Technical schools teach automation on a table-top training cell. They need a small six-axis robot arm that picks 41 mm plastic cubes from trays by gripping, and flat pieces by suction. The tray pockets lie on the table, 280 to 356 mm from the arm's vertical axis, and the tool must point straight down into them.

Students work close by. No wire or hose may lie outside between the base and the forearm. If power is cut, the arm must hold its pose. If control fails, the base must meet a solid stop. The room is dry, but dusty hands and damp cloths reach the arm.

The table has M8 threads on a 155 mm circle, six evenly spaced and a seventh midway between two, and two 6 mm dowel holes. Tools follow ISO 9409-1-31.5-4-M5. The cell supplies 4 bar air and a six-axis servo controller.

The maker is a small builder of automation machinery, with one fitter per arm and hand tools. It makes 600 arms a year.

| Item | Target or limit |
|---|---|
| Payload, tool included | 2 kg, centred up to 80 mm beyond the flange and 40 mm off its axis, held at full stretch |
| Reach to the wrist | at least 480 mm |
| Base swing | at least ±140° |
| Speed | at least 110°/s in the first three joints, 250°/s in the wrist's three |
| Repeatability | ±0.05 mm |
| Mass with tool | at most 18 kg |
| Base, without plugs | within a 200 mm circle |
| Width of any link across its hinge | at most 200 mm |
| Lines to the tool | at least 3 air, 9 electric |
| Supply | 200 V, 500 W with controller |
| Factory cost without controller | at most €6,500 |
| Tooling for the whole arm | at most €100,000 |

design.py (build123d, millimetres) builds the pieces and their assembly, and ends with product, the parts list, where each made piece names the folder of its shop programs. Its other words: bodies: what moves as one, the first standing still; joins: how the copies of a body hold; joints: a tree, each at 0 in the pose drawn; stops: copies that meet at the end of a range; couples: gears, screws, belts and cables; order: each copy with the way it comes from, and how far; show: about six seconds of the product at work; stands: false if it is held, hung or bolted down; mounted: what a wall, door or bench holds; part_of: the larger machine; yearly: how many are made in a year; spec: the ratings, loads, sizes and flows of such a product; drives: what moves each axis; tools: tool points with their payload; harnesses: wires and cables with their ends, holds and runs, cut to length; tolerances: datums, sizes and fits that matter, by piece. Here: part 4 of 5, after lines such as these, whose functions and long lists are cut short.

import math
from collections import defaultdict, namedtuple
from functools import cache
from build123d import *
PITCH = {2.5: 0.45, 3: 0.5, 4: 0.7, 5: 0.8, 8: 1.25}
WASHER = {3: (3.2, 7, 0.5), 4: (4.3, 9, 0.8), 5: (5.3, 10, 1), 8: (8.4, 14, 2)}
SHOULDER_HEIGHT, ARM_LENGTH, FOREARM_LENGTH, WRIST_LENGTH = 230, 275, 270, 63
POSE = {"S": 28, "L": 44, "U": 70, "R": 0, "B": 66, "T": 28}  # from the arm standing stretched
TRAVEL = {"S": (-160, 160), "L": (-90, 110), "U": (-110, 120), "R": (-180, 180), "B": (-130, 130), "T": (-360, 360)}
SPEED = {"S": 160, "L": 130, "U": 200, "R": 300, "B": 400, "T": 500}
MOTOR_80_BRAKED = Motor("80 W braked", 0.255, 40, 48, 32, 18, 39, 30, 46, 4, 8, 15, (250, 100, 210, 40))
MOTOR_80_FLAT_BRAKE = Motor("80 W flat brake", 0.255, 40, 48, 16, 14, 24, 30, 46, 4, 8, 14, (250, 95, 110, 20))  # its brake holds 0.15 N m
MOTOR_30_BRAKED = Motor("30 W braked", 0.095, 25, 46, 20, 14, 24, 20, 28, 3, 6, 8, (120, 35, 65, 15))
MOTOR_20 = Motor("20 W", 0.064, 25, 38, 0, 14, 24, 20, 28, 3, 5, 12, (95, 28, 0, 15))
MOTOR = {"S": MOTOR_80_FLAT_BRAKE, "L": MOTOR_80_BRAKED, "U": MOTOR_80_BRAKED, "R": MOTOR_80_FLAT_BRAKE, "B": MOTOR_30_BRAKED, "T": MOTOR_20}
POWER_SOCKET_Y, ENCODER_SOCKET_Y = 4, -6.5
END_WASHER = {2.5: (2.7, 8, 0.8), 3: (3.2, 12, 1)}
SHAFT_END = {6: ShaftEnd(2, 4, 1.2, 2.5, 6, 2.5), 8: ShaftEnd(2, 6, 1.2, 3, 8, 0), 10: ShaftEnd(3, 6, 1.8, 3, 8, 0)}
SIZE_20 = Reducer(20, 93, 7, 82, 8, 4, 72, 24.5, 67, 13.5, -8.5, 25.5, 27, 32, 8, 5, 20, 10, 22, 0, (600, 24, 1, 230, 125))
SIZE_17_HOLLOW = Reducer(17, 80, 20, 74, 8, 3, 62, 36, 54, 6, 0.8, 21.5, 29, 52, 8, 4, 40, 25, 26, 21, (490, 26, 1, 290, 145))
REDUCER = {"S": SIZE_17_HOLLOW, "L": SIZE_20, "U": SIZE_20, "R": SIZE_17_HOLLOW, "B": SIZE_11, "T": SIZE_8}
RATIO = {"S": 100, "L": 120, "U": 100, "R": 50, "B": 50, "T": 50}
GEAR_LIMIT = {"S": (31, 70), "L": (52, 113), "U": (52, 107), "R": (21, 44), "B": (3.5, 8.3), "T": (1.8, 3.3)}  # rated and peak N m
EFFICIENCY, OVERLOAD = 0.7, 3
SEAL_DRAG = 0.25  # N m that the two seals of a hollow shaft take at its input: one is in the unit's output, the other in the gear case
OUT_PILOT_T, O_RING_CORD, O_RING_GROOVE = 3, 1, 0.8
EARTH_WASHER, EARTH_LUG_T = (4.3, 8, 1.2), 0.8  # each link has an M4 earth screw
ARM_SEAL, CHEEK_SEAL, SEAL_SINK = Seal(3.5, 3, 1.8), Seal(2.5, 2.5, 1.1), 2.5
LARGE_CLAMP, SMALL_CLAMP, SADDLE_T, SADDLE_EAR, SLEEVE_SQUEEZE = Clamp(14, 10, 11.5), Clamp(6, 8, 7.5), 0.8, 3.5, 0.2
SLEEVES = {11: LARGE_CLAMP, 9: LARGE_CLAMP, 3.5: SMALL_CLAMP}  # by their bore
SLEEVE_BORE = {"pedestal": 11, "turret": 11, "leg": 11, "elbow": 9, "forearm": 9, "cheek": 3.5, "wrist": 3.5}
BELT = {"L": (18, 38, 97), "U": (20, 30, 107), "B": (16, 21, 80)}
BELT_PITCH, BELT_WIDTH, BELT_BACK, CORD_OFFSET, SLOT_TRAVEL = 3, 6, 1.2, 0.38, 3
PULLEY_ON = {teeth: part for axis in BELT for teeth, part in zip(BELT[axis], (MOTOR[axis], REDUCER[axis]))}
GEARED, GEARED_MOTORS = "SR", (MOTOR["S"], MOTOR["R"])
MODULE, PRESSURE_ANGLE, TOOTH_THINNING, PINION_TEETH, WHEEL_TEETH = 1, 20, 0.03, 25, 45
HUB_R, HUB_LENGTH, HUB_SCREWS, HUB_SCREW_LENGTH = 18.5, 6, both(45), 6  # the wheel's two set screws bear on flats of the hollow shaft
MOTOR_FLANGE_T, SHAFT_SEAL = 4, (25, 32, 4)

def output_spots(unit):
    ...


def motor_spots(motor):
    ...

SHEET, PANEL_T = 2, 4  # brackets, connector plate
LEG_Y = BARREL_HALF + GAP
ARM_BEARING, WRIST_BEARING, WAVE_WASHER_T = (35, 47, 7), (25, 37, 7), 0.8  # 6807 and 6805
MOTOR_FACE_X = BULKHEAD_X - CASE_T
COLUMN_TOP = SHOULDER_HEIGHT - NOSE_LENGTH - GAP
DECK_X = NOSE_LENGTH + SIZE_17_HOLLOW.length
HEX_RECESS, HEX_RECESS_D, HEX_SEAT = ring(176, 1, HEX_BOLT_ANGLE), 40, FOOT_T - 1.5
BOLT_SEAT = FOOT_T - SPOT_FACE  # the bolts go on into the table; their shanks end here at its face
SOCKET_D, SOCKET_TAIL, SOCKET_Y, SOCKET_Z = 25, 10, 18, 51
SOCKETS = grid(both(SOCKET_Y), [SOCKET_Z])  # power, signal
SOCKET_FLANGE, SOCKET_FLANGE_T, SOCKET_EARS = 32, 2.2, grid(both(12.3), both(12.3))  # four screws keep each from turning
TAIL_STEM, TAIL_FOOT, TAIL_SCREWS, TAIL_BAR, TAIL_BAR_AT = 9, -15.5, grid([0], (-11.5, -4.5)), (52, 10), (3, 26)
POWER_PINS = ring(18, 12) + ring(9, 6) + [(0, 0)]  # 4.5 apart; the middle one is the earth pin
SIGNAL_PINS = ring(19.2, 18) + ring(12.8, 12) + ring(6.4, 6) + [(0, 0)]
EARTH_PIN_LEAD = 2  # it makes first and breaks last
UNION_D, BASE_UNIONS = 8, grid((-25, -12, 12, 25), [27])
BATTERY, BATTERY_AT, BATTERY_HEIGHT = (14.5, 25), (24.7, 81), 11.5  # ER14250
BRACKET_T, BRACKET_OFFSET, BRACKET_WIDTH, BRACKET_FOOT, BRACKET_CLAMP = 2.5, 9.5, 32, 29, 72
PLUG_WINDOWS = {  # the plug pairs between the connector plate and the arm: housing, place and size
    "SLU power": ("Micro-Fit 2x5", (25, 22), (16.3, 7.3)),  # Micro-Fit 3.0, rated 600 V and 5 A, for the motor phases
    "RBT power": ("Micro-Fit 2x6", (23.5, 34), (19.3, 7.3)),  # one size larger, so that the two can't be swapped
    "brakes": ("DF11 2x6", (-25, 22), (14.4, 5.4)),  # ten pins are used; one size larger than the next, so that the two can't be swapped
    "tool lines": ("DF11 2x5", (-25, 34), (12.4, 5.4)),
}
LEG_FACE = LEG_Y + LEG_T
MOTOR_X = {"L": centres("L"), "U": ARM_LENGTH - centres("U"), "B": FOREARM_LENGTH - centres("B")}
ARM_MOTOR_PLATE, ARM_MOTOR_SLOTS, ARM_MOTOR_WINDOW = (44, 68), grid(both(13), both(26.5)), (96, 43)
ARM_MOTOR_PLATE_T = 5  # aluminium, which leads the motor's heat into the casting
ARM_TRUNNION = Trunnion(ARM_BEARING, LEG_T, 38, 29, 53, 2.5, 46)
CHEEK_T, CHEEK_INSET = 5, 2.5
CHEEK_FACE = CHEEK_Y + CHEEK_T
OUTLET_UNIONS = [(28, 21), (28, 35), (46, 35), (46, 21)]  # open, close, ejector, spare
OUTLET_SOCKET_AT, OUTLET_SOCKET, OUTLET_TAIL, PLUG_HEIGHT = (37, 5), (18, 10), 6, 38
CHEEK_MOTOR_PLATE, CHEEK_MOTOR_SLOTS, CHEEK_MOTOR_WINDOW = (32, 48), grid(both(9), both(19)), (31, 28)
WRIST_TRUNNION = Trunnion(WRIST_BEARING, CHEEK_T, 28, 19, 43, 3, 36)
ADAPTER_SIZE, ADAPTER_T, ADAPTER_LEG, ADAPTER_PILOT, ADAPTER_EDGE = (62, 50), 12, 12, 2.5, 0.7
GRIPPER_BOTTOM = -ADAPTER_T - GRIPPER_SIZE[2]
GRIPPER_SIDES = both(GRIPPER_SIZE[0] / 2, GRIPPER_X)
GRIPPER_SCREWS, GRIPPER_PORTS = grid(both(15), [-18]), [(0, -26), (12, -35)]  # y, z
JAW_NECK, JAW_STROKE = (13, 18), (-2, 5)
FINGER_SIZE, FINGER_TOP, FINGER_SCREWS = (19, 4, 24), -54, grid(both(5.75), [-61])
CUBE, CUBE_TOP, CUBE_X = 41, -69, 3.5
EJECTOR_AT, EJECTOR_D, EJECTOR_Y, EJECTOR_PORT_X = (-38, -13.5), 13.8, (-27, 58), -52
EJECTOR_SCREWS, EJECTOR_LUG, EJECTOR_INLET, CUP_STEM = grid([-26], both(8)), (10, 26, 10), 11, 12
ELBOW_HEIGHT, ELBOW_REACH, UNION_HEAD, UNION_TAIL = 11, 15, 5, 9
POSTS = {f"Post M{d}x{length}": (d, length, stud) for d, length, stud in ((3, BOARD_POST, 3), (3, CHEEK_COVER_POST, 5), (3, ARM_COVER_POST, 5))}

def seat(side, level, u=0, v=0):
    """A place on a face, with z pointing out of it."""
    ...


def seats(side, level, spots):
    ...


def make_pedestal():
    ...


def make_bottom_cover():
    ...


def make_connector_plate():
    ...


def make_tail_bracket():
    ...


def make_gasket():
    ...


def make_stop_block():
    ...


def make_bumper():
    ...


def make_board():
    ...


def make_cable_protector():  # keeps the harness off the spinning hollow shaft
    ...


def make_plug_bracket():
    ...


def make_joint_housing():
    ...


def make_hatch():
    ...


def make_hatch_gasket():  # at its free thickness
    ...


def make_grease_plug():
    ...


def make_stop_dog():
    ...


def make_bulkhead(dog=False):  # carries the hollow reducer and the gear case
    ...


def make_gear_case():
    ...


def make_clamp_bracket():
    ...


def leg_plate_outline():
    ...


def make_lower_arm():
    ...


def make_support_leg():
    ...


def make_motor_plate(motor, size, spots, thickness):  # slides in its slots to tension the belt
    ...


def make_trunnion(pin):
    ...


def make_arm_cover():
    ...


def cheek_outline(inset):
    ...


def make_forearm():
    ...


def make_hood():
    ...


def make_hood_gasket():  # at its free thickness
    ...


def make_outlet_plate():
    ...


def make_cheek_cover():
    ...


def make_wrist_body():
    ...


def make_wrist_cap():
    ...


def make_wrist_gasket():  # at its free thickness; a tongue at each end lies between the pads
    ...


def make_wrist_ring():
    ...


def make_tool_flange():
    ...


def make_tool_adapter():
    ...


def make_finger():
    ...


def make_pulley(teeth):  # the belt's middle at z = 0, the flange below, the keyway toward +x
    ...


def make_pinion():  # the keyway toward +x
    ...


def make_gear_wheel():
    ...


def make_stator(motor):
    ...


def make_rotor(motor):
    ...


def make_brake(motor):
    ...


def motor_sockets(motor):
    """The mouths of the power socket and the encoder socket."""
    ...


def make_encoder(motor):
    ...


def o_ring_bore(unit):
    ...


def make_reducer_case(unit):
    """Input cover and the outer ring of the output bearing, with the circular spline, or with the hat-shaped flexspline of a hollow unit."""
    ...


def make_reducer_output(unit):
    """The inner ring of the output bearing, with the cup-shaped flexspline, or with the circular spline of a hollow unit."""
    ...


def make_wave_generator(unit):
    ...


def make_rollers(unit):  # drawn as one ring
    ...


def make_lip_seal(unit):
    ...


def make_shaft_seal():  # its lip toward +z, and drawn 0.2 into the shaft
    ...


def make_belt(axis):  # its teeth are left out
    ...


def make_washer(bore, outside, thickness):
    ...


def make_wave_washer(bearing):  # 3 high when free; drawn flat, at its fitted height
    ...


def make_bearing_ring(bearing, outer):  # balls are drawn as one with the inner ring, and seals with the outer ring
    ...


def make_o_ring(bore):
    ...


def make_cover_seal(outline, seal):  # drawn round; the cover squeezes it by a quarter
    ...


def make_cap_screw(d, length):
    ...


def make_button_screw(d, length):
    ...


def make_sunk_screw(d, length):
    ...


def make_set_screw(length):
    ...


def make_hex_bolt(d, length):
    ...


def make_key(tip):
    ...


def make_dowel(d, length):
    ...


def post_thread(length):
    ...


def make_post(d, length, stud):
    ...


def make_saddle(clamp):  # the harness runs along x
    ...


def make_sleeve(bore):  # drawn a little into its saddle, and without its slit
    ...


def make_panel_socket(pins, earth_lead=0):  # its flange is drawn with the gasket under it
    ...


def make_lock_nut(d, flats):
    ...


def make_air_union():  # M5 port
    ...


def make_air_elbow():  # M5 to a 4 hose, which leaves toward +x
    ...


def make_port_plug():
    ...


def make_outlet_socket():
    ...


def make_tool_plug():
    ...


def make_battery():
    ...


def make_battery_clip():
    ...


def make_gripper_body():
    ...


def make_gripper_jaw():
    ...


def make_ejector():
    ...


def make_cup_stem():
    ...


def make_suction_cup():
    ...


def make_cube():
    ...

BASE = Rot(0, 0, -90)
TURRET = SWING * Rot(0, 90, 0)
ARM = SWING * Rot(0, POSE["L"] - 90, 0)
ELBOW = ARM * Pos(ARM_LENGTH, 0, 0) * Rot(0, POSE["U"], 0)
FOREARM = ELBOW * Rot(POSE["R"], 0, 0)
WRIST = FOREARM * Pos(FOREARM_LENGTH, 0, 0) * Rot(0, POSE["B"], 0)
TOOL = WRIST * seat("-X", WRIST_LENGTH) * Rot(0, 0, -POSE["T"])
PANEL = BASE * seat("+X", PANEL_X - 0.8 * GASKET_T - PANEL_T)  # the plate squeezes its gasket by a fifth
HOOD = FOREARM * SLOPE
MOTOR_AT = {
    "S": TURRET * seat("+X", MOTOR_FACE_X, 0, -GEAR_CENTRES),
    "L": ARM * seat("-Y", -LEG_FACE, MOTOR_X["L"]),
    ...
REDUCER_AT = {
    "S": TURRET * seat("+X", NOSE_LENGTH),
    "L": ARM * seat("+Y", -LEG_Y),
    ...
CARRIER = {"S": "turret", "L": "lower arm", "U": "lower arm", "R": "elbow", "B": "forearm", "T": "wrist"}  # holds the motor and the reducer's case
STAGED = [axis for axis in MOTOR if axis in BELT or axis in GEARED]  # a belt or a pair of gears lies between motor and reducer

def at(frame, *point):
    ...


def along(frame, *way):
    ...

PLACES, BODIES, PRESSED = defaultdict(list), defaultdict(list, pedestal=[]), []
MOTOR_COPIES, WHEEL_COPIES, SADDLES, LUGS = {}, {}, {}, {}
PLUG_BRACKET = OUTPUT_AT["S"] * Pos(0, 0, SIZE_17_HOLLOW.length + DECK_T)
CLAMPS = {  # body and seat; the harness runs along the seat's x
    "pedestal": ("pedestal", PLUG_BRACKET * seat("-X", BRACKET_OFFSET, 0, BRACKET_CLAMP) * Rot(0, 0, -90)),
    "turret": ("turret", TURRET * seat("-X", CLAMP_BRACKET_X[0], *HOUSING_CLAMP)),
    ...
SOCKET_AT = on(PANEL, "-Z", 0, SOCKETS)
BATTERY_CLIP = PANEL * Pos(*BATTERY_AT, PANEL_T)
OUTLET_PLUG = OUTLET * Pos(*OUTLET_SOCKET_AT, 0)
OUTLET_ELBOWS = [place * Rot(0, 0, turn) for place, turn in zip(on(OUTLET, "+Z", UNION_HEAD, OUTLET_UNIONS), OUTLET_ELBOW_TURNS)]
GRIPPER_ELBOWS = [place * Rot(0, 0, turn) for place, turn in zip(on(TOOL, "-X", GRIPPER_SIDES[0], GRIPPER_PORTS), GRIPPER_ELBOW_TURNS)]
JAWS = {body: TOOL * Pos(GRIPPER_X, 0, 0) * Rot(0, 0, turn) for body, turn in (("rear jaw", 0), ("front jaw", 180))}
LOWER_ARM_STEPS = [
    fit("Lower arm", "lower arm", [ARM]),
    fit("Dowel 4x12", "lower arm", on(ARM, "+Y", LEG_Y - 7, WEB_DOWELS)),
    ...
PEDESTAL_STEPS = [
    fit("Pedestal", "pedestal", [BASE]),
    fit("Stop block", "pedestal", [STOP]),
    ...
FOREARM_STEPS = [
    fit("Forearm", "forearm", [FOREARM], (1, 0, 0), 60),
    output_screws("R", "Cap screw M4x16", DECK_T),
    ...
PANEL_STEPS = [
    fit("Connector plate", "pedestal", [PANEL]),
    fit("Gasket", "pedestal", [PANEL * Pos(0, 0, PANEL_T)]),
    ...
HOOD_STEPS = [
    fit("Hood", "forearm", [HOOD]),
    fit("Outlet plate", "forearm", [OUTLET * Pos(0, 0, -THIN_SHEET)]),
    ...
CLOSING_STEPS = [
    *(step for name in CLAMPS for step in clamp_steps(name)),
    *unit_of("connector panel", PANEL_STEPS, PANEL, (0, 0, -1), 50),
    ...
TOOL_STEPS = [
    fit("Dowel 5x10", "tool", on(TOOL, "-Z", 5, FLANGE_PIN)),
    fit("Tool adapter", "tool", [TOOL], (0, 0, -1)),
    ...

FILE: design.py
# ---------------------------------------------------------------- joints and drives


def hinge(name, carrier, body, frame, way=(0, 0, 1)):
    joint = {"name": name, "type": "hinge", "on": carrier, "moves": body, "at": at(frame, 0, 0, 0), "axis": along(frame, *way)}
    return joint | {"range": [end - POSE[name] for end in TRAVEL[name]]} if name in TRAVEL else joint


def stage_ratio(axis):
    return BELT[axis][1] / BELT[axis][0] if axis in BELT else WHEEL_TEETH / PINION_TEETH if axis in GEARED else 1


def drive(axis):
    """What motor and gearing give at the joint after the drag of the seals, within what the reducer bears."""
    torque, drag = MOTOR[axis].torque * stage_ratio(axis), SEAL_DRAG * bool(REDUCER[axis].bore)
    rated, peak = (round(min((load * torque - drag) * RATIO[axis] * EFFICIENCY, limit), 1) for load, limit in zip((1, OVERLOAD), GEAR_LIMIT[axis]))
    return {"joint": axis, "by": MOTOR_COPIES[axis][:2], "rated": rated, "peak": peak, "speed": SPEED[axis], "brake": bool(MOTOR[axis].brake)}


JOINTS = [
    hinge("S", "pedestal", "turret", BASE * Pos(0, 0, COLUMN_TOP)),
    hinge("L", "turret", "lower arm", ARM, (0, 1, 0)),
    hinge("U", "lower arm", "elbow", ELBOW, (0, 1, 0)),
    hinge("R", "elbow", "forearm", REDUCER_AT["R"]),
    hinge("B", "forearm", "wrist", WRIST, (0, 1, 0)),
    hinge("T", "wrist", "tool", TOOL, (0, 0, -1)),
    *(hinge(f"{axis} input", CARRIER[axis], f"{axis} input", REDUCER_AT[axis]) for axis in STAGED),
    *(hinge(f"{axis} rotor", CARRIER[axis], f"{axis} rotor", MOTOR_AT[axis]) for axis in MOTOR),
    *({"name": body, "type": "slide", "on": "tool", "moves": body, "at": at(jaw, 0, 0, GRIPPER_BOTTOM), "axis": along(jaw, 0, 1, 0), "range": [0, JAW_STROKE[1]]} for body, jaw in JAWS.items()),
]
# Turns of the wave generator in its case for one turn of the joint: a hollow unit drives its circular spline, the others their flexspline
INPUT_TURNS = {"S": RATIO["S"] + 1, "L": RATIO["L"], "U": -RATIO["U"], "R": RATIO["R"] + 1, "B": -RATIO["B"], "T": -RATIO["T"]}
COUPLES = [
    *({"follows": f"{axis} input" if axis in STAGED else f"{axis} rotor", "drive": axis, "ratio": turns, "between": [f"{axis} wave generator-1", f"{axis} reducer output-1"], "unit": True} for axis, turns in INPUT_TURNS.items()),
    *({"follows": f"{axis} rotor", "drive": f"{axis} input", "between": [WHEEL_COPIES[f"{axis} rotor"], WHEEL_COPIES[f"{axis} input"]], "belt": f"{axis} belt-1"} for axis in BELT),
    *({"follows": f"{axis} rotor", "drive": f"{axis} input", "ratio": -stage_ratio(axis), "between": [f"Pinion-{k}", f"Gear wheel-{k}"]} for k, axis in enumerate(GEARED, 1)),
]


def reach(swing, radius, height, turn=0):
    """Joint values that hold the cube level, its underside at that height above the table."""
    rise = height + CUBE - CUBE_TOP + WRIST_LENGTH - SHOULDER_HEIGHT
    bend = math.acos((radius**2 + rise**2 - ARM_LENGTH**2 - FOREARM_LENGTH**2) / (2 * ARM_LENGTH * FOREARM_LENGTH))
    lean = math.atan2(radius, rise) - math.atan2(FOREARM_LENGTH * math.sin(bend), ARM_LENGTH + FOREARM_LENGTH * math.cos(bend))
    angles = {"S": swing, "L": math.degrees(lean), "U": math.degrees(bend), "R": 0, "B": 180 - math.degrees(lean + bend), "T": swing + turn}
    return {axis: round(angle - POSE[axis], 1) for axis, angle in angles.items()}


POCKET = (-45, 280)  # swing and radius of a tray's innermost pocket
SHOW = [
    {"move": {"S": -25, "L": -40, "U": 10, "R": 45, "B": -60, "T": -30}, "seconds": 1.4},
    {"move": reach(*POCKET, 110), "seconds": 1.4},
    {"move": reach(*POCKET, 0.5), "seconds": 0.7},
    {"move": dict.fromkeys(JAWS, JAW_STROKE[1]), "seconds": 0.4},
    {"move": dict.fromkeys(JAWS, 0), "seconds": 0.4},
    {"move": reach(*POCKET, 110), "seconds": 0.7},
    {"move": dict.fromkeys(POSE, 0), "seconds": 1.4},
]


# ---------------------------------------------------------------- wiring
# Motors: 200 V three-phase from the controller's six amplifiers, 0.9 A and 2.8 A peak at most, on pins 1 to 18 of the power socket.
# Their wires and plugs are rated for 600 V, the power socket for 400 V; the fuses and overload trips of all rails are in the controller.
# Earth: pin 19, by the longest of the tails, to a screw in the pedestal, and on to the connector plate. From the pedestal's second screw
# 1 mm2 runs to a screw on each link, 0.05 ohm to the wrist. The bolt in the foot takes the cell's own lead.
# A lug with one such wire has a 1.5 mm2 barrel; one of 2.5 mm2 takes the wire that comes, the one that goes on and those of the link's motors.
# Encoders: 5 V, 0.36 A and an RS-485 pair for each, on pins 1 to 15 of the signal socket; the encoder board adds the 3.6 V backup.
# Each encoder has a screened cable of its own, with twisted pairs, and terminates its pair; the board's posts earth the screens.
# Brakes of S, L, U, R and B: 24 V, 0.3 A at most, from the controller's brake relays, on pins 16 to 25 of the signal socket.
# Tool: pins 26 to 35 run to the outlet; two finger switches and the vacuum switch take 24 V, 0.05 A from them. The valves stand in the cell.
# Stop button, door switch and enabling switch act in the controller on two channels: either one cuts motor power and brake supply.
# All harnesses are made and tested on the bench. The arm's is threaded from the base upward: the plugs for the bracket and the board
# stay in the base, and the far plugs, lugs and hose ends pass the cable protectors one by one.

PHASE_AMPS, BRAKE_AMPS, ENCODER_AMPS = {40: 0.9, 25: 0.5}, {40: 0.3, 25: 0.15}, 0.06  # by the motor's frame
PHASES = {"U": "red", "V": "white", "W": "black"}
BRAKE_CORES = {"BRAKE": "yellow", "BRAKE_0V": "brown"}
DATA_CORES = {"DATA+": "blue", "DATA-": "white"}
SWITCH_CORES = {"24V": "brown", "0V": "blue", "OUT": "black"}
TOOL_LINES = [f"{switch}_{core}" for switch in ("OPEN", "SHUT", "VACUUM") for core in SWITCH_CORES] + ["SPARE"]
BRAKED = [axis for axis in MOTOR if MOTOR[axis].brake]
ENCODER_PLUGS = {"SL": "J2", "UR": "J3", "BT": "J4"}  # on the board
EARTHS = ["pedestal earth", "turret earth", "leg earth", "elbow earth", "forearm earth", "wrist earth"]
MOTOR_EARTH = {"S": "turret earth", "L": "leg earth", "U": "leg earth", "R": "elbow earth", "B": "forearm earth", "T": "wrist earth"}
SMALL_LUGS = ["panel earth", "pedestal earth", "wrist earth"]
EARTH_WIRE = "1 mm2 flex PTFE green-yellow"
HOSE, ARM_HOSE = {"kind": "black PU hose", "d": 4}, {"kind": "black PU hose", "d": 3}  # soft grade, with bores of 2.5 and 2
CHEEK_RUN_Y = CHEEK_FACE + SMALL_CLAMP.d / 2
# Between two clamps wires and hoses lie loose in grease, with no sleeve, so that each twists and bends by itself; they fill 40 % of the
# cable protector. Long ways along the axes, a bow in each housing and half a turn in the forearm keep the twist of S, L, U and R
# at 440 to 560 degrees a metre; the 3 mm hoses, the thickest strands, bear 600.
HOUSING_BOW = [(-6, -10, 5), (-19, -10, 19), (-12, 5, 33), (10, 17, 29), (22, 17, 12), (31, 3, -1), (44, -2, -2), (MOTOR_FACE_X, -1, -1), (DECK_X, 0, 0)]
FOREARM_TURN = [(130, -2, 2), (144, -1, -5), (150, -1, -19), (149, -14, -28), (144, -32, -21), (143, -38, -5)]
EARTH_BRANCH = [(-10, 24, 5), (-28, 20, 12), (-33, 0, 20), (-29, -17, 21)]
# The hose loop as it hangs: the arch of the switch cables, the arch of the hoses, and the braid from end to end
CABLE_ARCH = [(191, -348, 452), (185, -353, 471), (169, -354, 477), (153, -353, 468), (146, -352, 449)]
HOSE_ARCHES = [[(166, -304, 428), (152, -322, 436)], [(178, -288, 428), (158, -304, 438)], [(208, -284, 420), (182, -278, 432), (158, -298, 442)]]
BRAID = [(132, -362, 423), (104, -412, 410), (81, -455, 391), (63, -488, 370), (49, -517, 343), (45, -535, 313), (52, -543, 277), (70, -538, 240), (96, -519, 212), (126, -490, 199), (152, -460, 204), (169, -436, 208)]
# Free lengths, by the end or hold that a run leads to; those to the connector plate and the hood let them be lifted off
CUT = {
    "SLU power": 115, "RBT power": 105, "brakes": 120, "tool lines": 105, "SL encoders": 135, "UR encoders": 135, "BT encoders": 130, "pedestal earth": 48,
    "air in 1": 125, "air in 2": 120, "air in 3": 120, "air in 4": 125,
    "turret": 310, "S motor": 75, "S encoder": 105, "turret earth": 100,
    "leg": 205, "L motor": 80, "L encoder": 105, "U motor": 50, "U encoder": 55, "leg earth": 75,
    "elbow": 215, "R motor": 75, "R encoder": 105, "elbow earth": 100,
    "forearm": 320, "B motor": 90, "B encoder": 125, "outlet": 110, "forearm earth": 130, "air out 1": 110, "air out 2": 120, "air out 3": 130, "air out 4": 120,
    "cheek": 150, "wrist": 150, "T motor": 80, "T encoder": 60, "wrist earth": 95,
    "power tie": 19, "SLU power tail": 105, "RBT power tail": 100, "supply earth": 130, "panel earth": 75,
    "signal tie": 19, "brakes tail": 105, "tool lines tail": 100, "board": 130, "backup": 70,
    "plug": 135, "open port": 89, "shut port": 110, "ejector port": 147,
    "braid end": 485,
    "open": 52, "shut": 60, "ejector": 56, "open switch": 64, "shut switch": 58, "vacuum switch": 72,
}


def end(copy, by, place, out=(0, 0, 1), **more):
    return {"on": copy, "by": by, "at": at(place, 0, 0, 0), "out": along(place, *out), "row": along(place, out[2], 0, out[0] or out[1]), **more}


def clamp_hold(name):
    (sleeve, saddle), place = SADDLES[name], CLAMPS[name][1]
    return {"by": sleeve, "at": at(place, 0, 0, SLEEVES[SLEEVE_BORE[name]].d / 2), "along": along(place, 1, 0, 0), "after": saddle}


def tail_tie(socket):
    return {"tie": "Tail bracket-1", "at": at(PANEL, *socket, PANEL_T + TAIL_BAR_AT[1]), "along": along(PANEL, 0, 0, 1)}


def lug(name):
    copy, place = LUGS[name]
    return {"on": copy, "by": "ring M4", "at": at(place, 0, 0, 0), "out": along(place, 1, 0, 0), "row": along(place, 0, 0, 1), "mm2": 1.5 if name in SMALL_LUGS else 2.5}


def inline(name, side, **more):
    """One half of a plug pair in its window of the plug bracket."""
    housing, spot, _ = PLUG_WINDOWS[name]
    return end("Plug bracket-1", housing, PLUG_BRACKET * seat(side, BRACKET_OFFSET + BRACKET_T / 2, *spot), keyed="by its number of pins", **more)


def run(start, finish, frame=Location(), *points):
    return [start, CUT.get(finish, 0), *(at(frame, *point) for point in points), finish]


def solder_cups(copy, place, pins):  # each joint has a shrink sleeve
    return end(copy, "solder", place, pins={str(k): at(place, *pin, 0) for k, pin in enumerate(pins, 1)})


def encoder_cable(axis, plug, first_pin):
    cores = [("ENC5V", "red", ENCODER_AMPS), ("GND", "black", ENCODER_AMPS), *((f"{axis}_{net}", colour, 0) for net, colour in DATA_CORES.items()), ("BACKUP", "orange", 0), ("SCREEN", "screen", 0)]
    return {"kind": "5x0.05 screened robot cable", "d": 2, "from": plug, "to": f"{axis} encoder",
            "cores": [[net, str(first_pin + k), str(1 + k), colour, amps] for k, (net, colour, amps) in enumerate(cores)]}


def through_trunnion(pivot_x, way):
    """Out of a joint housing along its axis, through the trunnion, and onto the support leg."""
    return [at(ARM, pivot_x + way * x, y, z) for x, y, z in ((-4, 34, 1), (-5, 54, 0), (4, 71, 0), (26, 77, 0), (80, 73, 0))]


def hoses(kind, starts, finishes):
    return [kind | {"from": a, "to": b} for a, b in zip(starts, finishes)]


# The lines through the plug pairs, in the order of the sockets' pins: net, pin of the pair, far end, wire, amps
POWER_LINES = [
    [f"{axis}_{phase}", f"{axes} power.{3 * k + pin}", f"{axis} motor.{pin}", f"AWG26 flex PTFE 600 V {colour}", PHASE_AMPS[MOTOR[axis].frame]]
    for axes in ("SLU", "RBT") for k, axis in enumerate(axes) for pin, (phase, colour) in enumerate(PHASES.items(), 1)
]
SIGNAL_LINES = [
    *([f"{axis}_{net}", f"brakes.{2 * k + pin}", f"{axis} motor.{4 + pin}", f"AWG26 flex PTFE 600 V {colour}", BRAKE_AMPS[MOTOR[axis].frame]]
      for k, axis in enumerate(BRAKED) for pin, (net, colour) in enumerate(BRAKE_CORES.items(), 1)),
    *([net, f"tool lines.{pin}", f"outlet.{pin}", "AWG28 flex PTFE 600 V grey", 0.05] for pin, net in enumerate(TOOL_LINES, 1)),
]
BOARD_CORES = [
    ("+5V", "red", len(MOTOR) * ENCODER_AMPS), ("GND", "black", len(MOTOR) * ENCODER_AMPS),
    *((f"{axis}_{net}", colour, 0) for axis in MOTOR for net, colour in DATA_CORES.items()), ("SCREEN", "screen", 0),
]
AIR_IN, AIR_OUT = ([f"air {side} {k}" for k in range(1, 5)] for side in ("in", "out"))
ARM_HARNESS = {
    "name": "Arm",
    "after": "Wrist ring-1",
    "ends": {
        **{name: inline(name, "+X") for name in PLUG_WINDOWS},
        **{f"{axes} encoders": {"board": "Encoder board-1", "ref": ref, "keyed": "by its label"} for axes, ref in ENCODER_PLUGS.items()},
        **{name: lug(name) for name in EARTHS},
        **{f"{axis} {name}": end(MOTOR_COPIES[axis][2], housing, MOTOR_AT[axis] * socket, keyed="by the length of its branch")
           for axis, motor in MOTOR.items() for name, housing, socket in zip(("motor", "encoder"), ("Micro-Fit 2x3", "JST GH 6"), motor_sockets(motor))},
        "outlet": end("Outlet socket-1", "DF11 2x5", OUTLET_PLUG * seat("-Z", -OUTLET_TAIL)),
        **{name: end(f"Air union-{k}", "fitting", place * seat("-Z", -UNION_TAIL)) for k, (name, place) in enumerate(zip(AIR_IN + AIR_OUT, PLACES["Air union"]), 1)},
    },
    "holds": {name: clamp_hold(name) for name in CLAMPS},
    "runs": [
        *(run("pedestal", name, BASE, (10, -y / 4, 18), (24, -y, 32), (30, -y, 96 - z)) for name, (_, (y, z), _) in PLUG_WINDOWS.items()),
        *(run("pedestal", f"{axes} encoders", BASE, (-9, y / 4, 15), (-21, y / 3, 32), (-16, y / 2, 62), (-26, y, 88)) for axes, y in zip(ENCODER_PLUGS, (-14, -5, 6))),
        run("pedestal", "pedestal earth", BASE, (0, 6, 16), (-4, 20, 12)),
        *(run("pedestal", name, BASE, (6, y / 4, 18), (-4, y / 2, 9), (-24, y, 16)) for name, (y, _) in zip(AIR_IN, BASE_UNIONS)),
        run("pedestal", "turret", TURRET, *HOUSING_BOW[::-1]),
        run("turret", "S motor", TURRET, (-6, 26, -6), (-16, 32, -24)),
        run("turret", "S encoder", TURRET, (-9, -9, 4), (-20, -6, -4)),
        run("turret", "turret earth", TURRET, *EARTH_BRANCH),
        run("turret", "leg", Location(), *through_trunnion(0, 1)),
        run("leg", "L motor", ARM, (142, 70, 7), (132, 71, 16), (111, 69, 11), (MOTOR_X["L"], LEG_Y, POWER_SOCKET_Y)),
        run("leg", "L encoder", ARM, (146, 70, -12), (134, 71, -25), (112, 69, -17), (MOTOR_X["L"], LEG_Y - 4, ENCODER_SOCKET_Y)),
        *(run("leg", f"U {plug}", ARM, (MOTOR_X["U"], LEG_FACE - 2, z), (MOTOR_X["U"], LEG_Y - 8, z)) for plug, z in (("motor", POWER_SOCKET_Y), ("encoder", ENCODER_SOCKET_Y))),
        run("leg", "leg earth", ARM, (160, LEG_FACE + 8, 12)),
        run("leg", "elbow", Location(), *through_trunnion(ARM_LENGTH, -1)[::-1]),
        run("elbow", "R motor", ELBOW, (-6, 26, -6), (-16, 32, -24)),
        run("elbow", "R encoder", ELBOW, (-9, -9, 4), (-20, -6, -4)),
        run("elbow", "elbow earth", ELBOW, *EARTH_BRANCH),
        run("elbow", "forearm", ELBOW, *HOUSING_BOW, *FOREARM_TURN),
        run("forearm", "B motor", FOREARM, (145, -28, 26), (147, 0, 20), (149, 16, 6)),
        run("forearm", "B encoder", FOREARM, (145, -26, 26), (152, 10, 22), (164, 38, 10)),
        run("forearm", "outlet", FOREARM, (146, -28, 25), (154, -10, 12), (168, 3, 18)),
        run("forearm", "forearm earth", FOREARM, (143, -28, 26), (144, 10, 22), (153, 36, 9), (154, 54, 0)),
        *(run("forearm", name, HOOD, (14, -34, 26), (x, -20, 18), (x, y - 14, 18)) for name, (x, y) in zip(AIR_OUT, OUTLET_UNIONS)),
        run("forearm", "cheek", FOREARM, (145, -26, 26), (150, 12, 20), (162, 46, 6), (182, CHEEK_RUN_Y, 0)),
        run("cheek", "wrist", Location(), at(FOREARM, FOREARM_LENGTH - 16, CHEEK_RUN_Y + 5, 0), *(at(WRIST, *point) for point in ((2, 48, 1), (3, 26, -5), (-4, 16, -17)))),
        run("wrist", "T motor", WRIST, (-39, 17, -14), (-36, 18, 10), (-29, 10, 25)),
        run("wrist", "T encoder", WRIST, (-44, 12, -20), (-49, 4, -8)),
        run("wrist", "wrist earth", WRIST, (-37, 16, -15), (-26, 16, 4), (0, 16, 13), (12, 18, 11)),
    ],
    "wires": [
        *POWER_LINES,
        *SIGNAL_LINES,
        *(["PE", f"{a}.1", f"{b}.1", EARTH_WIRE] for a, b in zip(EARTHS, EARTHS[1:])),
        *(["PE", f"{name}.1", f"{axis} motor.4", "AWG24 flex PTFE green-yellow"] for axis, name in MOTOR_EARTH.items()),
    ],
    "cables": [
        *(encoder_cable(axis, f"{axes} encoders", 1 + 6 * k) for axes in ENCODER_PLUGS for k, axis in enumerate(axes)),
        *hoses(ARM_HOSE, AIR_IN, AIR_OUT),
    ],
}


def tail_ends(pairs):
    return {f"{pair} tail": inline(pair, "-X", mates=f"Arm.{pair}") for pair in pairs}


def tail_runs(tie, pairs):
    return [run(tie, f"{pair} tail", BASE, (-24, -y, 48), (-8, -1.5 * y, 48), (-20, -1.4 * y, 96 - z)) for pair, (_, (y, z), _) in PLUG_WINDOWS.items() if pair in pairs]


def tail_wires(socket, lines, first_pin):
    return [[net, f"{socket}.{pin}", pair.replace(".", " tail."), wire, amps] for pin, (net, pair, _, wire, amps) in enumerate(lines, first_pin)]


POWER_PAIRS, SIGNAL_PAIRS = list(PLUG_WINDOWS)[:2], list(PLUG_WINDOWS)[2:]
POWER_TAILS = {
    "name": "Power tails",
    "after": "Battery-1",
    "ends": {"power": solder_cups("Power socket-1", SOCKET_AT[0] * seat("-Z", -SOCKET_TAIL), POWER_PINS), **{name: lug(name) for name in ("supply earth", "panel earth")}, **tail_ends(POWER_PAIRS)},
    "holds": {"power tie": tail_tie(SOCKETS[0])},
    "runs": [
        run("power", "power tie"),
        *tail_runs("power tie", POWER_PAIRS),
        run("power tie", "supply earth", BASE, (-18, -16, 58), (-4, -22, 48), (-20, -30, 36), (-26, -22, 22), (-14, -20, 13)),
        run("power tie", "panel earth", PANEL, (-14, 56, 42), (-6, 48, 44), (-2, 40, 30), (0, 41, 14)),
    ],
    "wires": [*tail_wires("power", POWER_LINES, 1), ["PE", f"power.{len(POWER_PINS)}", "supply earth.1", EARTH_WIRE], ["PE", "supply earth.1", "panel earth.1", EARTH_WIRE]],
}
SIGNAL_TAILS = {
    "name": "Signal tails",
    "after": "Battery-1",
    "ends": {"signal": solder_cups("Signal socket-1", SOCKET_AT[1] * seat("-Z", -SOCKET_TAIL), SIGNAL_PINS), "board": {"board": "Encoder board-1", "ref": "J1"}, **tail_ends(SIGNAL_PAIRS)},
    "holds": {"signal tie": tail_tie(SOCKETS[1])},
    "runs": [run("signal", "signal tie"), *tail_runs("signal tie", SIGNAL_PAIRS), run("signal tie", "board", PANEL, (12, 57, 50), (-3, 72, 48))],
    "wires": tail_wires("signal", SIGNAL_LINES, len(BOARD_CORES) + 1),
    "cables": [{"kind": "14x0.05 screened robot cable", "d": 3.2, "from": "signal", "to": "board", "cores": [[net, str(pin), str(pin), colour, amps] for pin, (net, colour, amps) in enumerate(BOARD_CORES, 1)]}],
}

BATTERY_LEAD = {
    "name": "Battery lead",
    "after": "Battery-1",
    "ends": {"cell": end("Battery-1", "lead", BATTERY_CLIP * seat("-Y", -BATTERY[1] / 2, 0, BATTERY_HEIGHT), pitch=2), "backup": {"board": "Encoder board-1", "ref": "J5"}},
    "runs": [run("cell", "backup", BATTERY_CLIP, (0, -18, 20), (-8, -4, 28), (-20, 8, 24))],
    "wires": [["CELL_A", "cell.1", "backup.1", "AWG26 red", 0.01], ["GND", "cell.2", "backup.2", "AWG26 black", 0.01]],
}
AIR_USERS = ["open", "shut", "ejector"]
SWITCHES = {
    "open switch": ("Gripper body-1", seat("-X", GRIPPER_SIDES[0], -21, -15)),
    "shut switch": ("Gripper body-1", seat("-X", GRIPPER_SIDES[0], -21, -20)),
    "vacuum switch": ("Ejector-1", seat("-Z", -ADAPTER_T - EJECTOR_LUG[2], EJECTOR_SCREWS[0][0])),
}
ELBOW_MOUTH = seat("+X", ELBOW_REACH, 0, ELBOW_HEIGHT)
TOOL_LOOP = {
    "name": "Tool loop",
    "ends": {
        "plug": end("Outlet socket-1", "heavy-duty 10", OUTLET_PLUG * Pos(0, 0, PLUG_HEIGHT), drawn="Tool plug-1"),
        **{f"{name} port": end(f"Air elbow-{k}", "fitting", place * ELBOW_MOUTH) for k, (name, place) in enumerate(zip(AIR_USERS, OUTLET_ELBOWS), 3)},
        **{name: end(f"Air elbow-{k}", "fitting", place * ELBOW_MOUTH) for k, (name, place) in enumerate(zip(AIR_USERS, GRIPPER_ELBOWS), 1)},
        "ejector": end("Ejector-1", "fitting", TOOL * seat("-Y", EJECTOR_Y[0] - EJECTOR_INLET, *EJECTOR_AT)),
        **{name: end(copy, "lead", TOOL * place) for name, (copy, place) in SWITCHES.items()},
    },
    "holds": {"braid start": {"at": BRAID[0], "along": [-0.45, -0.88, -0.1]}, "braid end": {"at": BRAID[-1], "along": [0.4, 0.55, 0.73]}},
    "runs": [
        {"via": run("braid start", "plug", Location(), *CABLE_ARCH[::-1]), "cover": "ties"},
        *(run("braid start", f"{name} port", Location(), *arch[::-1]) for name, arch in zip(AIR_USERS, HOSE_ARCHES)),
        {"via": run("braid start", "braid end", Location(), *BRAID[1:-1]), "cover": "braid"},
        *(run("braid end", name) for name in [*AIR_USERS, *SWITCHES]),
    ],
    "cables": [
        *hoses(HOSE, [f"{name} port" for name in AIR_USERS], AIR_USERS),
        *({"kind": "3x0.14 robot cable", "d": 3.5, "from": "plug", "to": name, "cores": [[TOOL_LINES[3 * k + n], str(3 * k + n + 1), str(n + 1), colour, 0.02] for n, colour in enumerate(SWITCH_CORES.values())]}
          for k, name in enumerate(SWITCHES)),
    ],
}
HARNESSES = [ARM_HARNESS, POWER_TAILS, SIGNAL_TAILS, BATTERY_LEAD, TOOL_LOOP]


# ---------------------------------------------------------------- pieces

WHITE, WHITE_PLASTIC = "#f4f3ee paint", "#f4f3ee plastic"


def made(material, finish, *names):
    return {name: {"folder": name.lower().replace(" ", "_"), "material": material, "finish": finish} for name in names}


def bought(what, material, finish, grams, **more):
    return {"bought": what, "material": material, "finish": finish, "grams": grams, **more}


def threads(d, side, level, spots, depth, male=False, pitch=None):
    """Threads that start on a face and run into it."""
    return [{"male": male, "d": d, "pitch": pitch or PITCH[d], "from": at(place, 0, 0, 0), "to": at(place, 0, 0, -depth)} for place in seats(side, level, spots)]


def end_thread(part, side, level):
    tip = SHAFT_END.get(part.shaft)
    return threads(tip.screw, side, level, CENTRE, tip.screw_length) if tip else []


def motor_pieces(motor):
    what = f"AC servo motor {motor.name.split()[0]} W 200 V, {motor.frame} mm flange, absolute encoder with terminated RS-485" + ", 24 V spring-applied brake" * bool(motor.brake) + ", shaft seal" * (motor in GEARED_MOTORS)
    stator, rotor, brake, encoder = motor.grams
    pieces = {
        f"Stator {motor.name}": bought(what, "steel", "black paint", stator, threads=[] if motor in GEARED_MOTORS else threads(motor.screw, "+Z", 0, motor_spots(motor), 8)),
        f"Rotor {motor.name}": bought(what, "steel", "steel", rotor, threads=end_thread(motor, "+Z", motor.shaft_length)),
        f"Encoder {motor.name}": bought(what, "PBT-GF30", "#8a1c1c plastic", encoder),
    }
    return pieces | ({f"Brake {motor.name}": bought(what, "steel", "dark grey paint", brake)} if brake else {})


def reducer_pieces(axis):
    unit = REDUCER[axis]
    what = f"sealed strain wave reducer, size {unit.size}, {RATIO[axis]}:1, crossed roller output" + f", {unit.bore} mm hollow shaft, input side open to the gear case" * bool(unit.bore)
    case, rollers, seal, output, generator = unit.grams
    return {
        f"{axis} reducer case": bought(what, "steel", "steel", case),
        f"{axis} crossed rollers": bought(what, "bearing steel 100Cr6", "chrome", rollers),
        f"{axis} lip seal": bought(what, "rubber NBR", "black rubber", seal),
        f"{axis} reducer output": bought(what, "steel", "steel", output, threads=threads(unit.out_screw, "+Z", unit.length, output_spots(unit), 10)),
        f"{axis} wave generator": bought(what, "steel", "blackened steel", generator, threads=end_thread(unit, "-Z", -unit.shaft_length)),
    }


CENTRE = [(0, 0)]
STANDARDS = {"Cap screw": "ISO4762", "Button screw": "ISO7380", "Clamp screw": "ISO7380", "Earth screw": "ISO7380", "Earth bolt": "ISO4017", "Countersunk screw": "ISO10642", "Set screw": "ISO4026", "Dowel": "ISO2338"}
GRIPPER = "parallel gripper, twin-piston air cylinder, 12 mm bore, 14 mm stroke, two finger switches 24 V"
PIECES = {
    **made("aluminium A356", WHITE, "Pedestal", "Joint housing", "Lower arm", "Forearm", "Wrist body"),  # heat treated to T6 before they are milled
    **made("ABS", WHITE_PLASTIC, "Arm cover", "Cheek cover", "Wrist cap"),
    **made("aluminium 6061-T6", WHITE, "Support leg", "Wrist ring"),
    **made("aluminium 6061-T6", "aluminium", "Tool adapter", "Gear case", "Arm motor plate", *(f"Pulley {teeth}" for teeth in PULLEY_ON)),
    **made("aluminium 6061-T6", "black anodised", "Finger"),
    **made("aluminium 7075-T6", "aluminium", "Bulkhead", "Turret bulkhead", "Arm trunnion", "Wrist trunnion"),
    **made("aluminium 5052-H32", WHITE, "Hatch", "Hood"),
    **made("aluminium 5052-H32", "aluminium", "Clamp bracket"),
    **made("case-hardening steel 16MnCr5", "steel", "Pinion", "Gear wheel"),
    **made("steel DC01", "zinc steel", "Wrist motor plate", "Tail bracket", "Plug bracket", "Bottom cover", "Connector plate"),
    **made("steel DC01", "nickel", "Outlet plate"),
    **made("steel C45", "blackened steel", "Tool flange", "Stop block", "Stop dog"),
    **made("acetal (POM)", "white plastic", "Cable protector"),
    **made("TPU", WHITE_PLASTIC, "Bumper"),  # 95 Shore A
    **made("rubber NBR", "black rubber", "Gasket"),
    **made("foam", "light grey rubber", "Hatch gasket", "Hood gasket", "Wrist gasket"),  # soft closed-cell EPDM
    **made("FR4", "green", "Encoder board"),
    **{name: piece for motor in MOTOR.values() for name, piece in motor_pieces(motor).items()},
    **{name: piece for axis in REDUCER for name, piece in reducer_pieces(axis).items()},
    **{f"{axis} belt": bought(f"timing belt HTD {teeth * BELT_PITCH}-3M-{BELT_WIDTH}", "rubber CR", "black rubber", round(teeth / 22)) for axis, (_, _, teeth) in BELT.items()},
    **{f"O-ring {o_ring_bore(unit)}": {"bought": f"ORING {o_ring_bore(unit)}x{O_RING_CORD}", "material": "rubber NBR"} for unit in (SIZE_17_HOLLOW, SIZE_20)},
    **{f"Bearing {number} {which} ring": bought(f"sealed ball bearing {number}-2RS, " + " x ".join(map(str, sizes)), "bearing steel 100Cr6", "steel", grams)
       for number, sizes, masses in ((6807, ARM_BEARING, (20, 9)), (6805, WRIST_BEARING, (15, 7))) for which, grams in zip(("outer", "inner"), masses)},
    **{f"Wave washer {outside}": bought(f"wave spring washer for a {outside} mm bearing", "spring steel", "blackened steel", 1, flexible=True) for _, outside, _ in (ARM_BEARING, WRIST_BEARING)},
    **{f"Key {tip.key}x{tip.key_length}": bought(f"parallel key DIN 6885 B, {tip.key} x {tip.key} x {tip.key_length}", "steel C45", "steel", grams) for tip, grams in zip(SHAFT_END.values(), (0.1, 0.2, 0.4))},
    **{f"End washer M{d}": bought("wide washer " + " x ".join(map(str, END_WASHER[d])), "steel", "zinc steel", grams) for d, grams in zip(END_WASHER, (0.3, 0.8))},
    **{f"{cover} seal": bought(f"EPDM sponge cord, {seal.d} mm, cut to length", "foam", "light grey rubber", grams) for cover, seal, grams in (("Arm cover", ARM_SEAL, 4), ("Cheek cover", CHEEK_SEAL, 1.2))},
    "Shaft seal": bought("rotary shaft seal " + " x ".join(map(str, SHAFT_SEAL)), "rubber NBR", "black rubber", 2),
    "Grease plug": bought("push-in blanking plug for a 14 mm hole", "TPE", WHITE_PLASTIC, 1),
    **{f"Saddle {clamp.d}": bought(f"two-hole saddle clip, {clamp.d} mm", "steel", "zinc steel", grams) for clamp, grams in ((LARGE_CLAMP, 3), (SMALL_CLAMP, 1.5))},
    **{f"Clamp sleeve {bore}": bought(f"slit rubber sleeve {bore} x {clamp.d} for a saddle clip", "rubber NBR", "black rubber", grams) for (bore, clamp), grams in zip(SLEEVES.items(), (1, 1.4, 0.3))},
    "Battery": bought("lithium primary cell ER14250 3.6 V with lead and plug", "steel", "#5a3a8c plastic", 10),
    "Battery clip": bought("screw-on clip for a 14.5 mm cell", "PA6", "black plastic", 1),
    **{name: bought(f"circular panel socket, {SOCKET_FLANGE} mm square flange with gasket, {contacts}", "brass", "nickel", 55)
       for name, contacts in (("Power socket", "18 pins and a leading earth pin, 400 V 8 A"), ("Signal socket", "37 pins, 60 V 3 A"))},
    "Air union": bought("bulkhead air union, M5 port to 3 mm hose", "brass", "nickel", 6, threads=threads(UNION_D, "+Z", 0, CENTRE, UNION_TAIL, True, 0.75) + threads(5, "+Z", UNION_HEAD, CENTRE, UNION_HEAD)),
    "Union nut": bought("lock nut M8x0.75", "brass", "nickel", 1, threads=threads(UNION_D, "+Z", 3, CENTRE, 3, pitch=0.75)),
    "Air elbow": bought("push-in swivel elbow, M5 to 4 mm hose", "PBT-GF30", "black plastic", 4, threads=threads(5, "+Z", 0, CENTRE, 3.5, True)),
    "Port plug": bought("slotted blanking screw M5", "brass", "nickel", 1, threads=threads(5, "+Z", 0, CENTRE, 3.5, True)),
    "Outlet socket": bought("rectangular snap-in feed-through socket, 10 pins", "PBT-GF30", "black plastic", 5),
    "Tool plug": bought("rectangular plug with metal hood, 10 pins", "zinc", "nickel", 25),
    "Gripper body": bought(GRIPPER, "aluminium", "#5b5138 paint", 110, threads=threads(4, "+X", GRIPPER_SIDES[1], GRIPPER_SCREWS, 9) + threads(5, "-X", GRIPPER_SIDES[0], GRIPPER_PORTS, 5)),
    "Gripper jaw": bought(GRIPPER, "steel", "blackened steel", 30, threads=threads(3, "+Y", CUBE / 2, FINGER_SCREWS, 8)),
    "Ejector": bought("vacuum ejector with silencer and 24 V vacuum switch, 4 mm push-in inlet, M8 vacuum port", "PBT-GF30", "#c9c8c0 plastic", 25, threads=threads(8, "-X", EJECTOR_PORT_X, [(0, EJECTOR_AT[1])], 7)),
    "Cup stem": bought("suction cup fitting M8", "aluminium", "aluminium", 6, threads=threads(8, "+Z", 0, CENTRE, 6, True)),
    "Suction cup": bought("bellows suction cup 42 mm", "rubber NBR", "black rubber", 9),
    "Cube": bought("hollow training cube 41 mm", "HDPE", "#b9d3d2 plastic", 45, prop=True),
    **{name: bought(f"hexagon spacer M{d} x {length}, male and female", "steel", "zinc steel", round(d * length / 16), threads=threads(d, "+Z", 0, CENTRE, stud, True) + threads(d, "+Z", length, CENTRE, post_thread(length)))
       for name, (d, length, stud) in POSTS.items()},
    **{name: {"bought": f"{STANDARDS[kind]} {size}"} for name in PLACES for kind, _, size in [name.rpartition(" ")] if kind in STANDARDS},
    "Cover screw M3x6": {"bought": "ISO7380 M3x6", "finish": WHITE},
    "Cover screw M3x8": {"bought": "ISO7380 M3x8", "finish": WHITE},
    "Hood screw M3x8": {"bought": "ISO10642 M3x8", "finish": WHITE},
    "Button screw M3x5": {"bought": "ISO7380 M3x5", "finish": "nickel"},
    **{f"Washer M{d}": {"bought": f"ISO7089 M{d}"} for d in (3, 4, 5)},
    "Earth washer": bought("serrated lock washer DIN 6798 A, M4", "spring steel", "zinc steel", 0.2),
    "Washer M8": bought("conical spring washer M8 for cap screws", "spring steel", "brass", 2),
    "Spring washer M8": bought("spring washer M8", "spring steel", "zinc steel", 2),
    "Foot bolt M8": bought("socket head cap screw M8, as long as the table needs", "steel", "blackened steel", 15, hosted=True, threads=threads(8, "+Z", 0, CENTRE, BOLT_SEAT + WASHER[8][2], True)),
    "Hexagon bolt M8": bought("hexagon head screw M8, as long as the table needs", "steel", "zinc steel", 12, hosted=True, threads=threads(8, "+Z", 0, CENTRE, HEX_SEAT + WASHER[8][2], True)),
}


def copies(name, piece):
    return [place * piece for place in PLACES[name]]


if __name__ == "__main__":
    assembly = Compound(children=[
        *copies("Pedestal", make_pedestal()),  # Pedestal
        *copies("Joint housing", make_joint_housing()),  # Joint housing
        *copies("Lower arm", make_lower_arm()),  # Lower arm
        *copies("Forearm", make_forearm()),  # Forearm
        *copies("Wrist body", make_wrist_body()),  # Wrist body
        *copies("Arm cover", make_arm_cover()),  # Arm cover
        *copies("Cheek cover", make_cheek_cover()),  # Cheek cover
        *copies("Wrist cap", make_wrist_cap()),  # Wrist cap
        *copies("Support leg", make_support_leg()),  # Support leg
        *copies("Hatch", make_hatch()),  # Hatch
        *copies("Hood", make_hood()),  # Hood
        *copies("Wrist ring", make_wrist_ring()),  # Wrist ring
        *copies("Bulkhead", make_bulkhead()),  # Bulkhead
        *copies("Turret bulkhead", make_bulkhead(dog=True)),  # Turret bulkhead
        *copies("Gear case", make_gear_case()),  # Gear case
        *copies("Pinion", make_pinion()),  # Pinion
        *copies("Gear wheel", make_gear_wheel()),  # Gear wheel
        *copies("Clamp bracket", make_clamp_bracket()),  # Clamp bracket
        *copies("Arm motor plate", make_motor_plate(MOTOR_80_BRAKED, ARM_MOTOR_PLATE, ARM_MOTOR_SLOTS, ARM_MOTOR_PLATE_T)),  # Arm motor plate
        *copies("Wrist motor plate", make_motor_plate(MOTOR_30_BRAKED, CHEEK_MOTOR_PLATE, CHEEK_MOTOR_SLOTS, SHEET)),  # Wrist motor plate
        *copies("Arm trunnion", make_trunnion(ARM_TRUNNION)),  # Arm trunnion
        *copies("Wrist trunnion", make_trunnion(WRIST_TRUNNION)),  # Wrist trunnion
        *copies("Cable protector", make_cable_protector()),  # Cable protector
        *copies("Tail bracket", make_tail_bracket()),  # Tail bracket
        *copies("Plug bracket", make_plug_bracket()),  # Plug bracket
        *copies("Bottom cover", make_bottom_cover()),  # Bottom cover
        *copies("Connector plate", make_connector_plate()),  # Connector plate
        *copies("Gasket", make_gasket()),  # Gasket
        *copies("Hatch gasket", make_hatch_gasket()),  # Hatch gasket
        *copies("Hood gasket", make_hood_gasket()),  # Hood gasket
        *copies("Wrist gasket", make_wrist_gasket()),  # Wrist gasket
        *copies("Outlet plate", make_outlet_plate()),  # Outlet plate
        *copies("Encoder board", make_board()),  # Encoder board
        *copies("Stop block", make_stop_block()),  # Stop block
        *copies("Stop dog", make_stop_dog()),  # Stop dog
        *copies("Bumper", make_bumper()),  # Bumper
        *copies("Tool flange", make_tool_flange()),  # Tool flange
        *copies("Tool adapter", make_tool_adapter()),  # Tool adapter
        *copies("Finger", make_finger()),  # Finger
        *copies("Pulley 16", make_pulley(16)),  # Pulley 16
        *copies("Pulley 18", make_pulley(18)),  # Pulley 18
        *copies("Pulley 20", make_pulley(20)),  # Pulley 20
        *copies("Pulley 21", make_pulley(21)),  # Pulley 21
        *copies("Pulley 30", make_pulley(30)),  # Pulley 30
        *copies("Pulley 38", make_pulley(38)),  # Pulley 38
        *copies("Stator 80 W braked", make_stator(MOTOR_80_BRAKED)),  # Stator 80 W braked
        *copies("Rotor 80 W braked", make_rotor(MOTOR_80_BRAKED)),  # Rotor 80 W braked
        *copies("Encoder 80 W braked", make_encoder(MOTOR_80_BRAKED)),  # Encoder 80 W braked
        *copies("Brake 80 W braked", make_brake(MOTOR_80_BRAKED)),  # Brake 80 W braked
        *copies("Stator 80 W flat brake", make_stator(MOTOR_80_FLAT_BRAKE)),  # Stator 80 W flat brake
        *copies("Rotor 80 W flat brake", make_rotor(MOTOR_80_FLAT_BRAKE)),  # Rotor 80 W flat brake
        *copies("Encoder 80 W flat brake", make_encoder(MOTOR_80_FLAT_BRAKE)),  # Encoder 80 W flat brake
        *copies("Brake 80 W flat brake", make_brake(MOTOR_80_FLAT_BRAKE)),  # Brake 80 W flat brake
        *copies("Stator 30 W braked", make_stator(MOTOR_30_BRAKED)),  # Stator 30 W braked
        *copies("Rotor 30 W braked", make_rotor(MOTOR_30_BRAKED)),  # Rotor 30 W braked
        *copies("Encoder 30 W braked", make_encoder(MOTOR_30_BRAKED)),  # Encoder 30 W braked
        *copies("Brake 30 W braked", make_brake(MOTOR_30_BRAKED)),  # Brake 30 W braked
        *copies("Stator 20 W", make_stator(MOTOR_20)),  # Stator 20 W
        *copies("Rotor 20 W", make_rotor(MOTOR_20)),  # Rotor 20 W
        *copies("Encoder 20 W", make_encoder(MOTOR_20)),  # Encoder 20 W
        *copies("S reducer case", make_reducer_case(REDUCER["S"])),  # S reducer case
        *copies("S reducer output", make_reducer_output(REDUCER["S"])),  # S reducer output
        *copies("S wave generator", make_wave_generator(REDUCER["S"])),  # S wave generator
        *copies("S crossed rollers", make_rollers(REDUCER["S"])),  # S crossed rollers
        *copies("S lip seal", make_lip_seal(REDUCER["S"])),  # S lip seal
        *copies("L reducer case", make_reducer_case(REDUCER["L"])),  # L reducer case
        *copies("L reducer output", make_reducer_output(REDUCER["L"])),  # L reducer output
        *copies("L wave generator", make_wave_generator(REDUCER["L"])),  # L wave generator
        *copies("L crossed rollers", make_rollers(REDUCER["L"])),  # L crossed rollers
        *copies("L lip seal", make_lip_seal(REDUCER["L"])),  # L lip seal
        *copies("U reducer case", make_reducer_case(REDUCER["U"])),  # U reducer case
        *copies("U reducer output", make_reducer_output(REDUCER["U"])),  # U reducer output
        *copies("U wave generator", make_wave_generator(REDUCER["U"])),  # U wave generator
        *copies("U crossed rollers", make_rollers(REDUCER["U"])),  # U crossed rollers
        *copies("U lip seal", make_lip_seal(REDUCER["U"])),  # U lip seal
        *copies("R reducer case", make_reducer_case(REDUCER["R"])),  # R reducer case
        *copies("R reducer output", make_reducer_output(REDUCER["R"])),  # R reducer output
        *copies("R wave generator", make_wave_generator(REDUCER["R"])),  # R wave generator
        *copies("R crossed rollers", make_rollers(REDUCER["R"])),  # R crossed rollers
        *copies("R lip seal", make_lip_seal(REDUCER["R"])),  # R lip seal
        *copies("B reducer case", make_reducer_case(REDUCER["B"])),  # B reducer case
        *copies("B reducer output", make_reducer_output(REDUCER["B"])),  # B reducer output
        *copies("B wave generator", make_wave_generator(REDUCER["B"])),  # B wave generator
        *copies("B crossed rollers", make_rollers(REDUCER["B"])),  # B crossed rollers
        *copies("B lip seal", make_lip_seal(REDUCER["B"])),  # B lip seal
        *copies("T reducer case", make_reducer_case(REDUCER["T"])),  # T reducer case
        *copies("T reducer output", make_reducer_output(REDUCER["T"])),  # T reducer output
        *copies("T wave generator", make_wave_generator(REDUCER["T"])),  # T wave generator
        *copies("T crossed rollers", make_rollers(REDUCER["T"])),  # T crossed rollers
        *copies("T lip seal", make_lip_seal(REDUCER["T"])),  # T lip seal
        *copies("Shaft seal", make_shaft_seal()),  # Shaft seal
        *copies("L belt", make_belt("L")),  # L belt
        *copies("U belt", make_belt("U")),  # U belt
        *copies("B belt", make_belt("B")),  # B belt
        *copies("O-ring 57", make_o_ring(o_ring_bore(SIZE_17_HOLLOW))),  # O-ring 57
        *copies("O-ring 70", make_o_ring(o_ring_bore(SIZE_20))),  # O-ring 70
        *copies("Bearing 6807 outer ring", make_bearing_ring(ARM_BEARING, outer=True)),  # Bearing 6807 outer ring
        *copies("Bearing 6807 inner ring", make_bearing_ring(ARM_BEARING, outer=False)),  # Bearing 6807 inner ring
        *copies("Wave washer 47", make_wave_washer(ARM_BEARING)),  # Wave washer 47
        *copies("Bearing 6805 outer ring", make_bearing_ring(WRIST_BEARING, outer=True)),  # Bearing 6805 outer ring
        *copies("Bearing 6805 inner ring", make_bearing_ring(WRIST_BEARING, outer=False)),  # Bearing 6805 inner ring
        *copies("Wave washer 37", make_wave_washer(WRIST_BEARING)),  # Wave washer 37
        *copies("Arm cover seal", make_cover_seal(leg_plate_outline(), ARM_SEAL)),  # Arm cover seal
        *copies("Cheek cover seal", make_cover_seal(cheek_outline(CHEEK_INSET), CHEEK_SEAL)),  # Cheek cover seal
        *copies("Grease plug", make_grease_plug()),  # Grease plug
        *copies("Saddle 14", make_saddle(LARGE_CLAMP)),  # Saddle 14
        *copies("Saddle 6", make_saddle(SMALL_CLAMP)),  # Saddle 6
        *copies("Clamp sleeve 11", make_sleeve(11)),  # Clamp sleeve 11
        *copies("Clamp sleeve 9", make_sleeve(9)),  # Clamp sleeve 9
        *copies("Clamp sleeve 3.5", make_sleeve(3.5)),  # Clamp sleeve 3.5
        *copies("Air union", make_air_union()),  # Air union
        *copies("Air elbow", make_air_elbow()),  # Air elbow
        *copies("Port plug", make_port_plug()),  # Port plug
        *copies("Outlet socket", make_outlet_socket()),  # Outlet socket
        *copies("Tool plug", make_tool_plug()),  # Tool plug
        *copies("Battery", make_battery()),  # Battery
        *copies("Battery clip", make_battery_clip()),  # Battery clip
        *copies("Gripper body", make_gripper_body()),  # Gripper body
        *copies("Gripper jaw", make_gripper_jaw()),  # Gripper jaw
        *copies("Ejector", make_ejector()),  # Ejector
        *copies("Cup stem", make_cup_stem()),  # Cup stem
        *copies("Suction cup", make_suction_cup()),  # Suction cup
        *copies("Cube", make_cube()),  # Cube
        *copies("Power socket", make_panel_socket(POWER_PINS, EARTH_PIN_LEAD)),  # Power socket
        *copies("Signal socket", make_panel_socket(SIGNAL_PINS)),  # Signal socket
        *copies("Union nut", make_lock_nut(UNION_D, 10)),  # Union nut
        *copies("Post M3x6", make_post(*POSTS["Post M3x6"])),  # Post M3x6
        *copies("Post M3x10", make_post(*POSTS["Post M3x10"])),  # Post M3x10
        *copies("Post M3x16", make_post(*POSTS["Post M3x16"])),  # Post M3x16
        *copies("Cap screw M3x8", make_cap_screw(3, 8)),  # Cap screw M3x8
        *copies("Cap screw M3x10", make_cap_screw(3, 10)),  # Cap screw M3x10
        *copies("Cap screw M3x14", make_cap_screw(3, 14)),  # Cap screw M3x14
        *copies("Cap screw M3x16", make_cap_screw(3, 16)),  # Cap screw M3x16
        *copies("Cap screw M3x25", make_cap_screw(3, 25)),  # Cap screw M3x25
        *copies("Cap screw M4x10", make_cap_screw(4, 10)),  # Cap screw M4x10
        *copies("Cap screw M4x14", make_cap_screw(4, 14)),  # Cap screw M4x14
        *copies("Cap screw M4x16", make_cap_screw(4, 16)),  # Cap screw M4x16
        *copies("Cap screw M4x25", make_cap_screw(4, 25)),  # Cap screw M4x25
        *copies("Cap screw M5x12", make_cap_screw(5, 12)),  # Cap screw M5x12
        *copies("Cap screw M5x16", make_cap_screw(5, 16)),  # Cap screw M5x16
        *copies("Button screw M2.5x6", make_button_screw(2.5, 6)),  # Button screw M2.5x6
        *copies("Button screw M3x5", make_button_screw(3, 5)),  # Button screw M3x5
        *copies("Button screw M3x6", make_button_screw(3, 6)),  # Button screw M3x6
        *copies("Button screw M3x8", make_button_screw(3, 8)),  # Button screw M3x8
        *copies("Button screw M4x8", make_button_screw(4, 8)),  # Button screw M4x8
        *copies("Button screw M4x10", make_button_screw(4, 10)),  # Button screw M4x10
        *copies("Button screw M4x12", make_button_screw(4, 12)),  # Button screw M4x12
        *copies("Clamp screw M3x5", make_button_screw(3, 5)),  # Clamp screw M3x5
        *copies("Cover screw M3x6", make_button_screw(3, 6)),  # Cover screw M3x6
        *copies("Cover screw M3x8", make_button_screw(3, 8)),  # Cover screw M3x8
        *copies("Hood screw M3x8", make_sunk_screw(3, 8)),  # Hood screw M3x8
        *copies("Earth screw M4x6", make_button_screw(4, 6)),  # Earth screw M4x6
        *copies("Earth screw M4x8", make_button_screw(4, 8)),  # Earth screw M4x8
        *copies("Earth bolt M5x8", make_hex_bolt(5, 8)),  # Earth bolt M5x8
        *copies("Earth washer", make_washer(*EARTH_WASHER)),  # Earth washer
        *copies("Countersunk screw M3x10", make_sunk_screw(3, 10)),  # Countersunk screw M3x10
        *copies("Countersunk screw M4x10", make_sunk_screw(4, 10)),  # Countersunk screw M4x10
        *copies("Set screw M3x6", make_set_screw(HUB_SCREW_LENGTH)),  # Set screw M3x6
        *copies("Foot bolt M8", make_cap_screw(8, BOLT_SEAT + WASHER[8][2])),  # Foot bolt M8
        *copies("Hexagon bolt M8", make_hex_bolt(8, HEX_SEAT + WASHER[8][2])),  # Hexagon bolt M8
        *copies("Washer M3", make_washer(*WASHER[3])),  # Washer M3
        *copies("Washer M4", make_washer(*WASHER[4])),  # Washer M4
        *copies("Washer M5", make_washer(*WASHER[5])),  # Washer M5
        *copies("Washer M8", make_washer(*WASHER[8])),  # Washer M8
        *copies("Spring washer M8", make_washer(*WASHER[8])),  # Spring washer M8
        *copies("End washer M2.5", make_washer(*END_WASHER[2.5])),  # End washer M2.5
        *copies("End washer M3", make_washer(*END_WASHER[3])),  # End washer M3
        *copies("Key 2x4", make_key(SHAFT_END[6])),  # Key 2x4
        *copies("Key 2x6", make_key(SHAFT_END[8])),  # Key 2x6
        *copies("Key 3x6", make_key(SHAFT_END[10])),  # Key 3x6
        *copies("Dowel 3x6", make_dowel(3, 6)),  # Dowel 3x6
        *copies("Dowel 4x10", make_dowel(4, 10)),  # Dowel 4x10
        *copies("Dowel 4x12", make_dowel(4, 12)),  # Dowel 4x12
        *copies("Dowel 5x10", make_dowel(5, 10)),  # Dowel 5x10
    ])
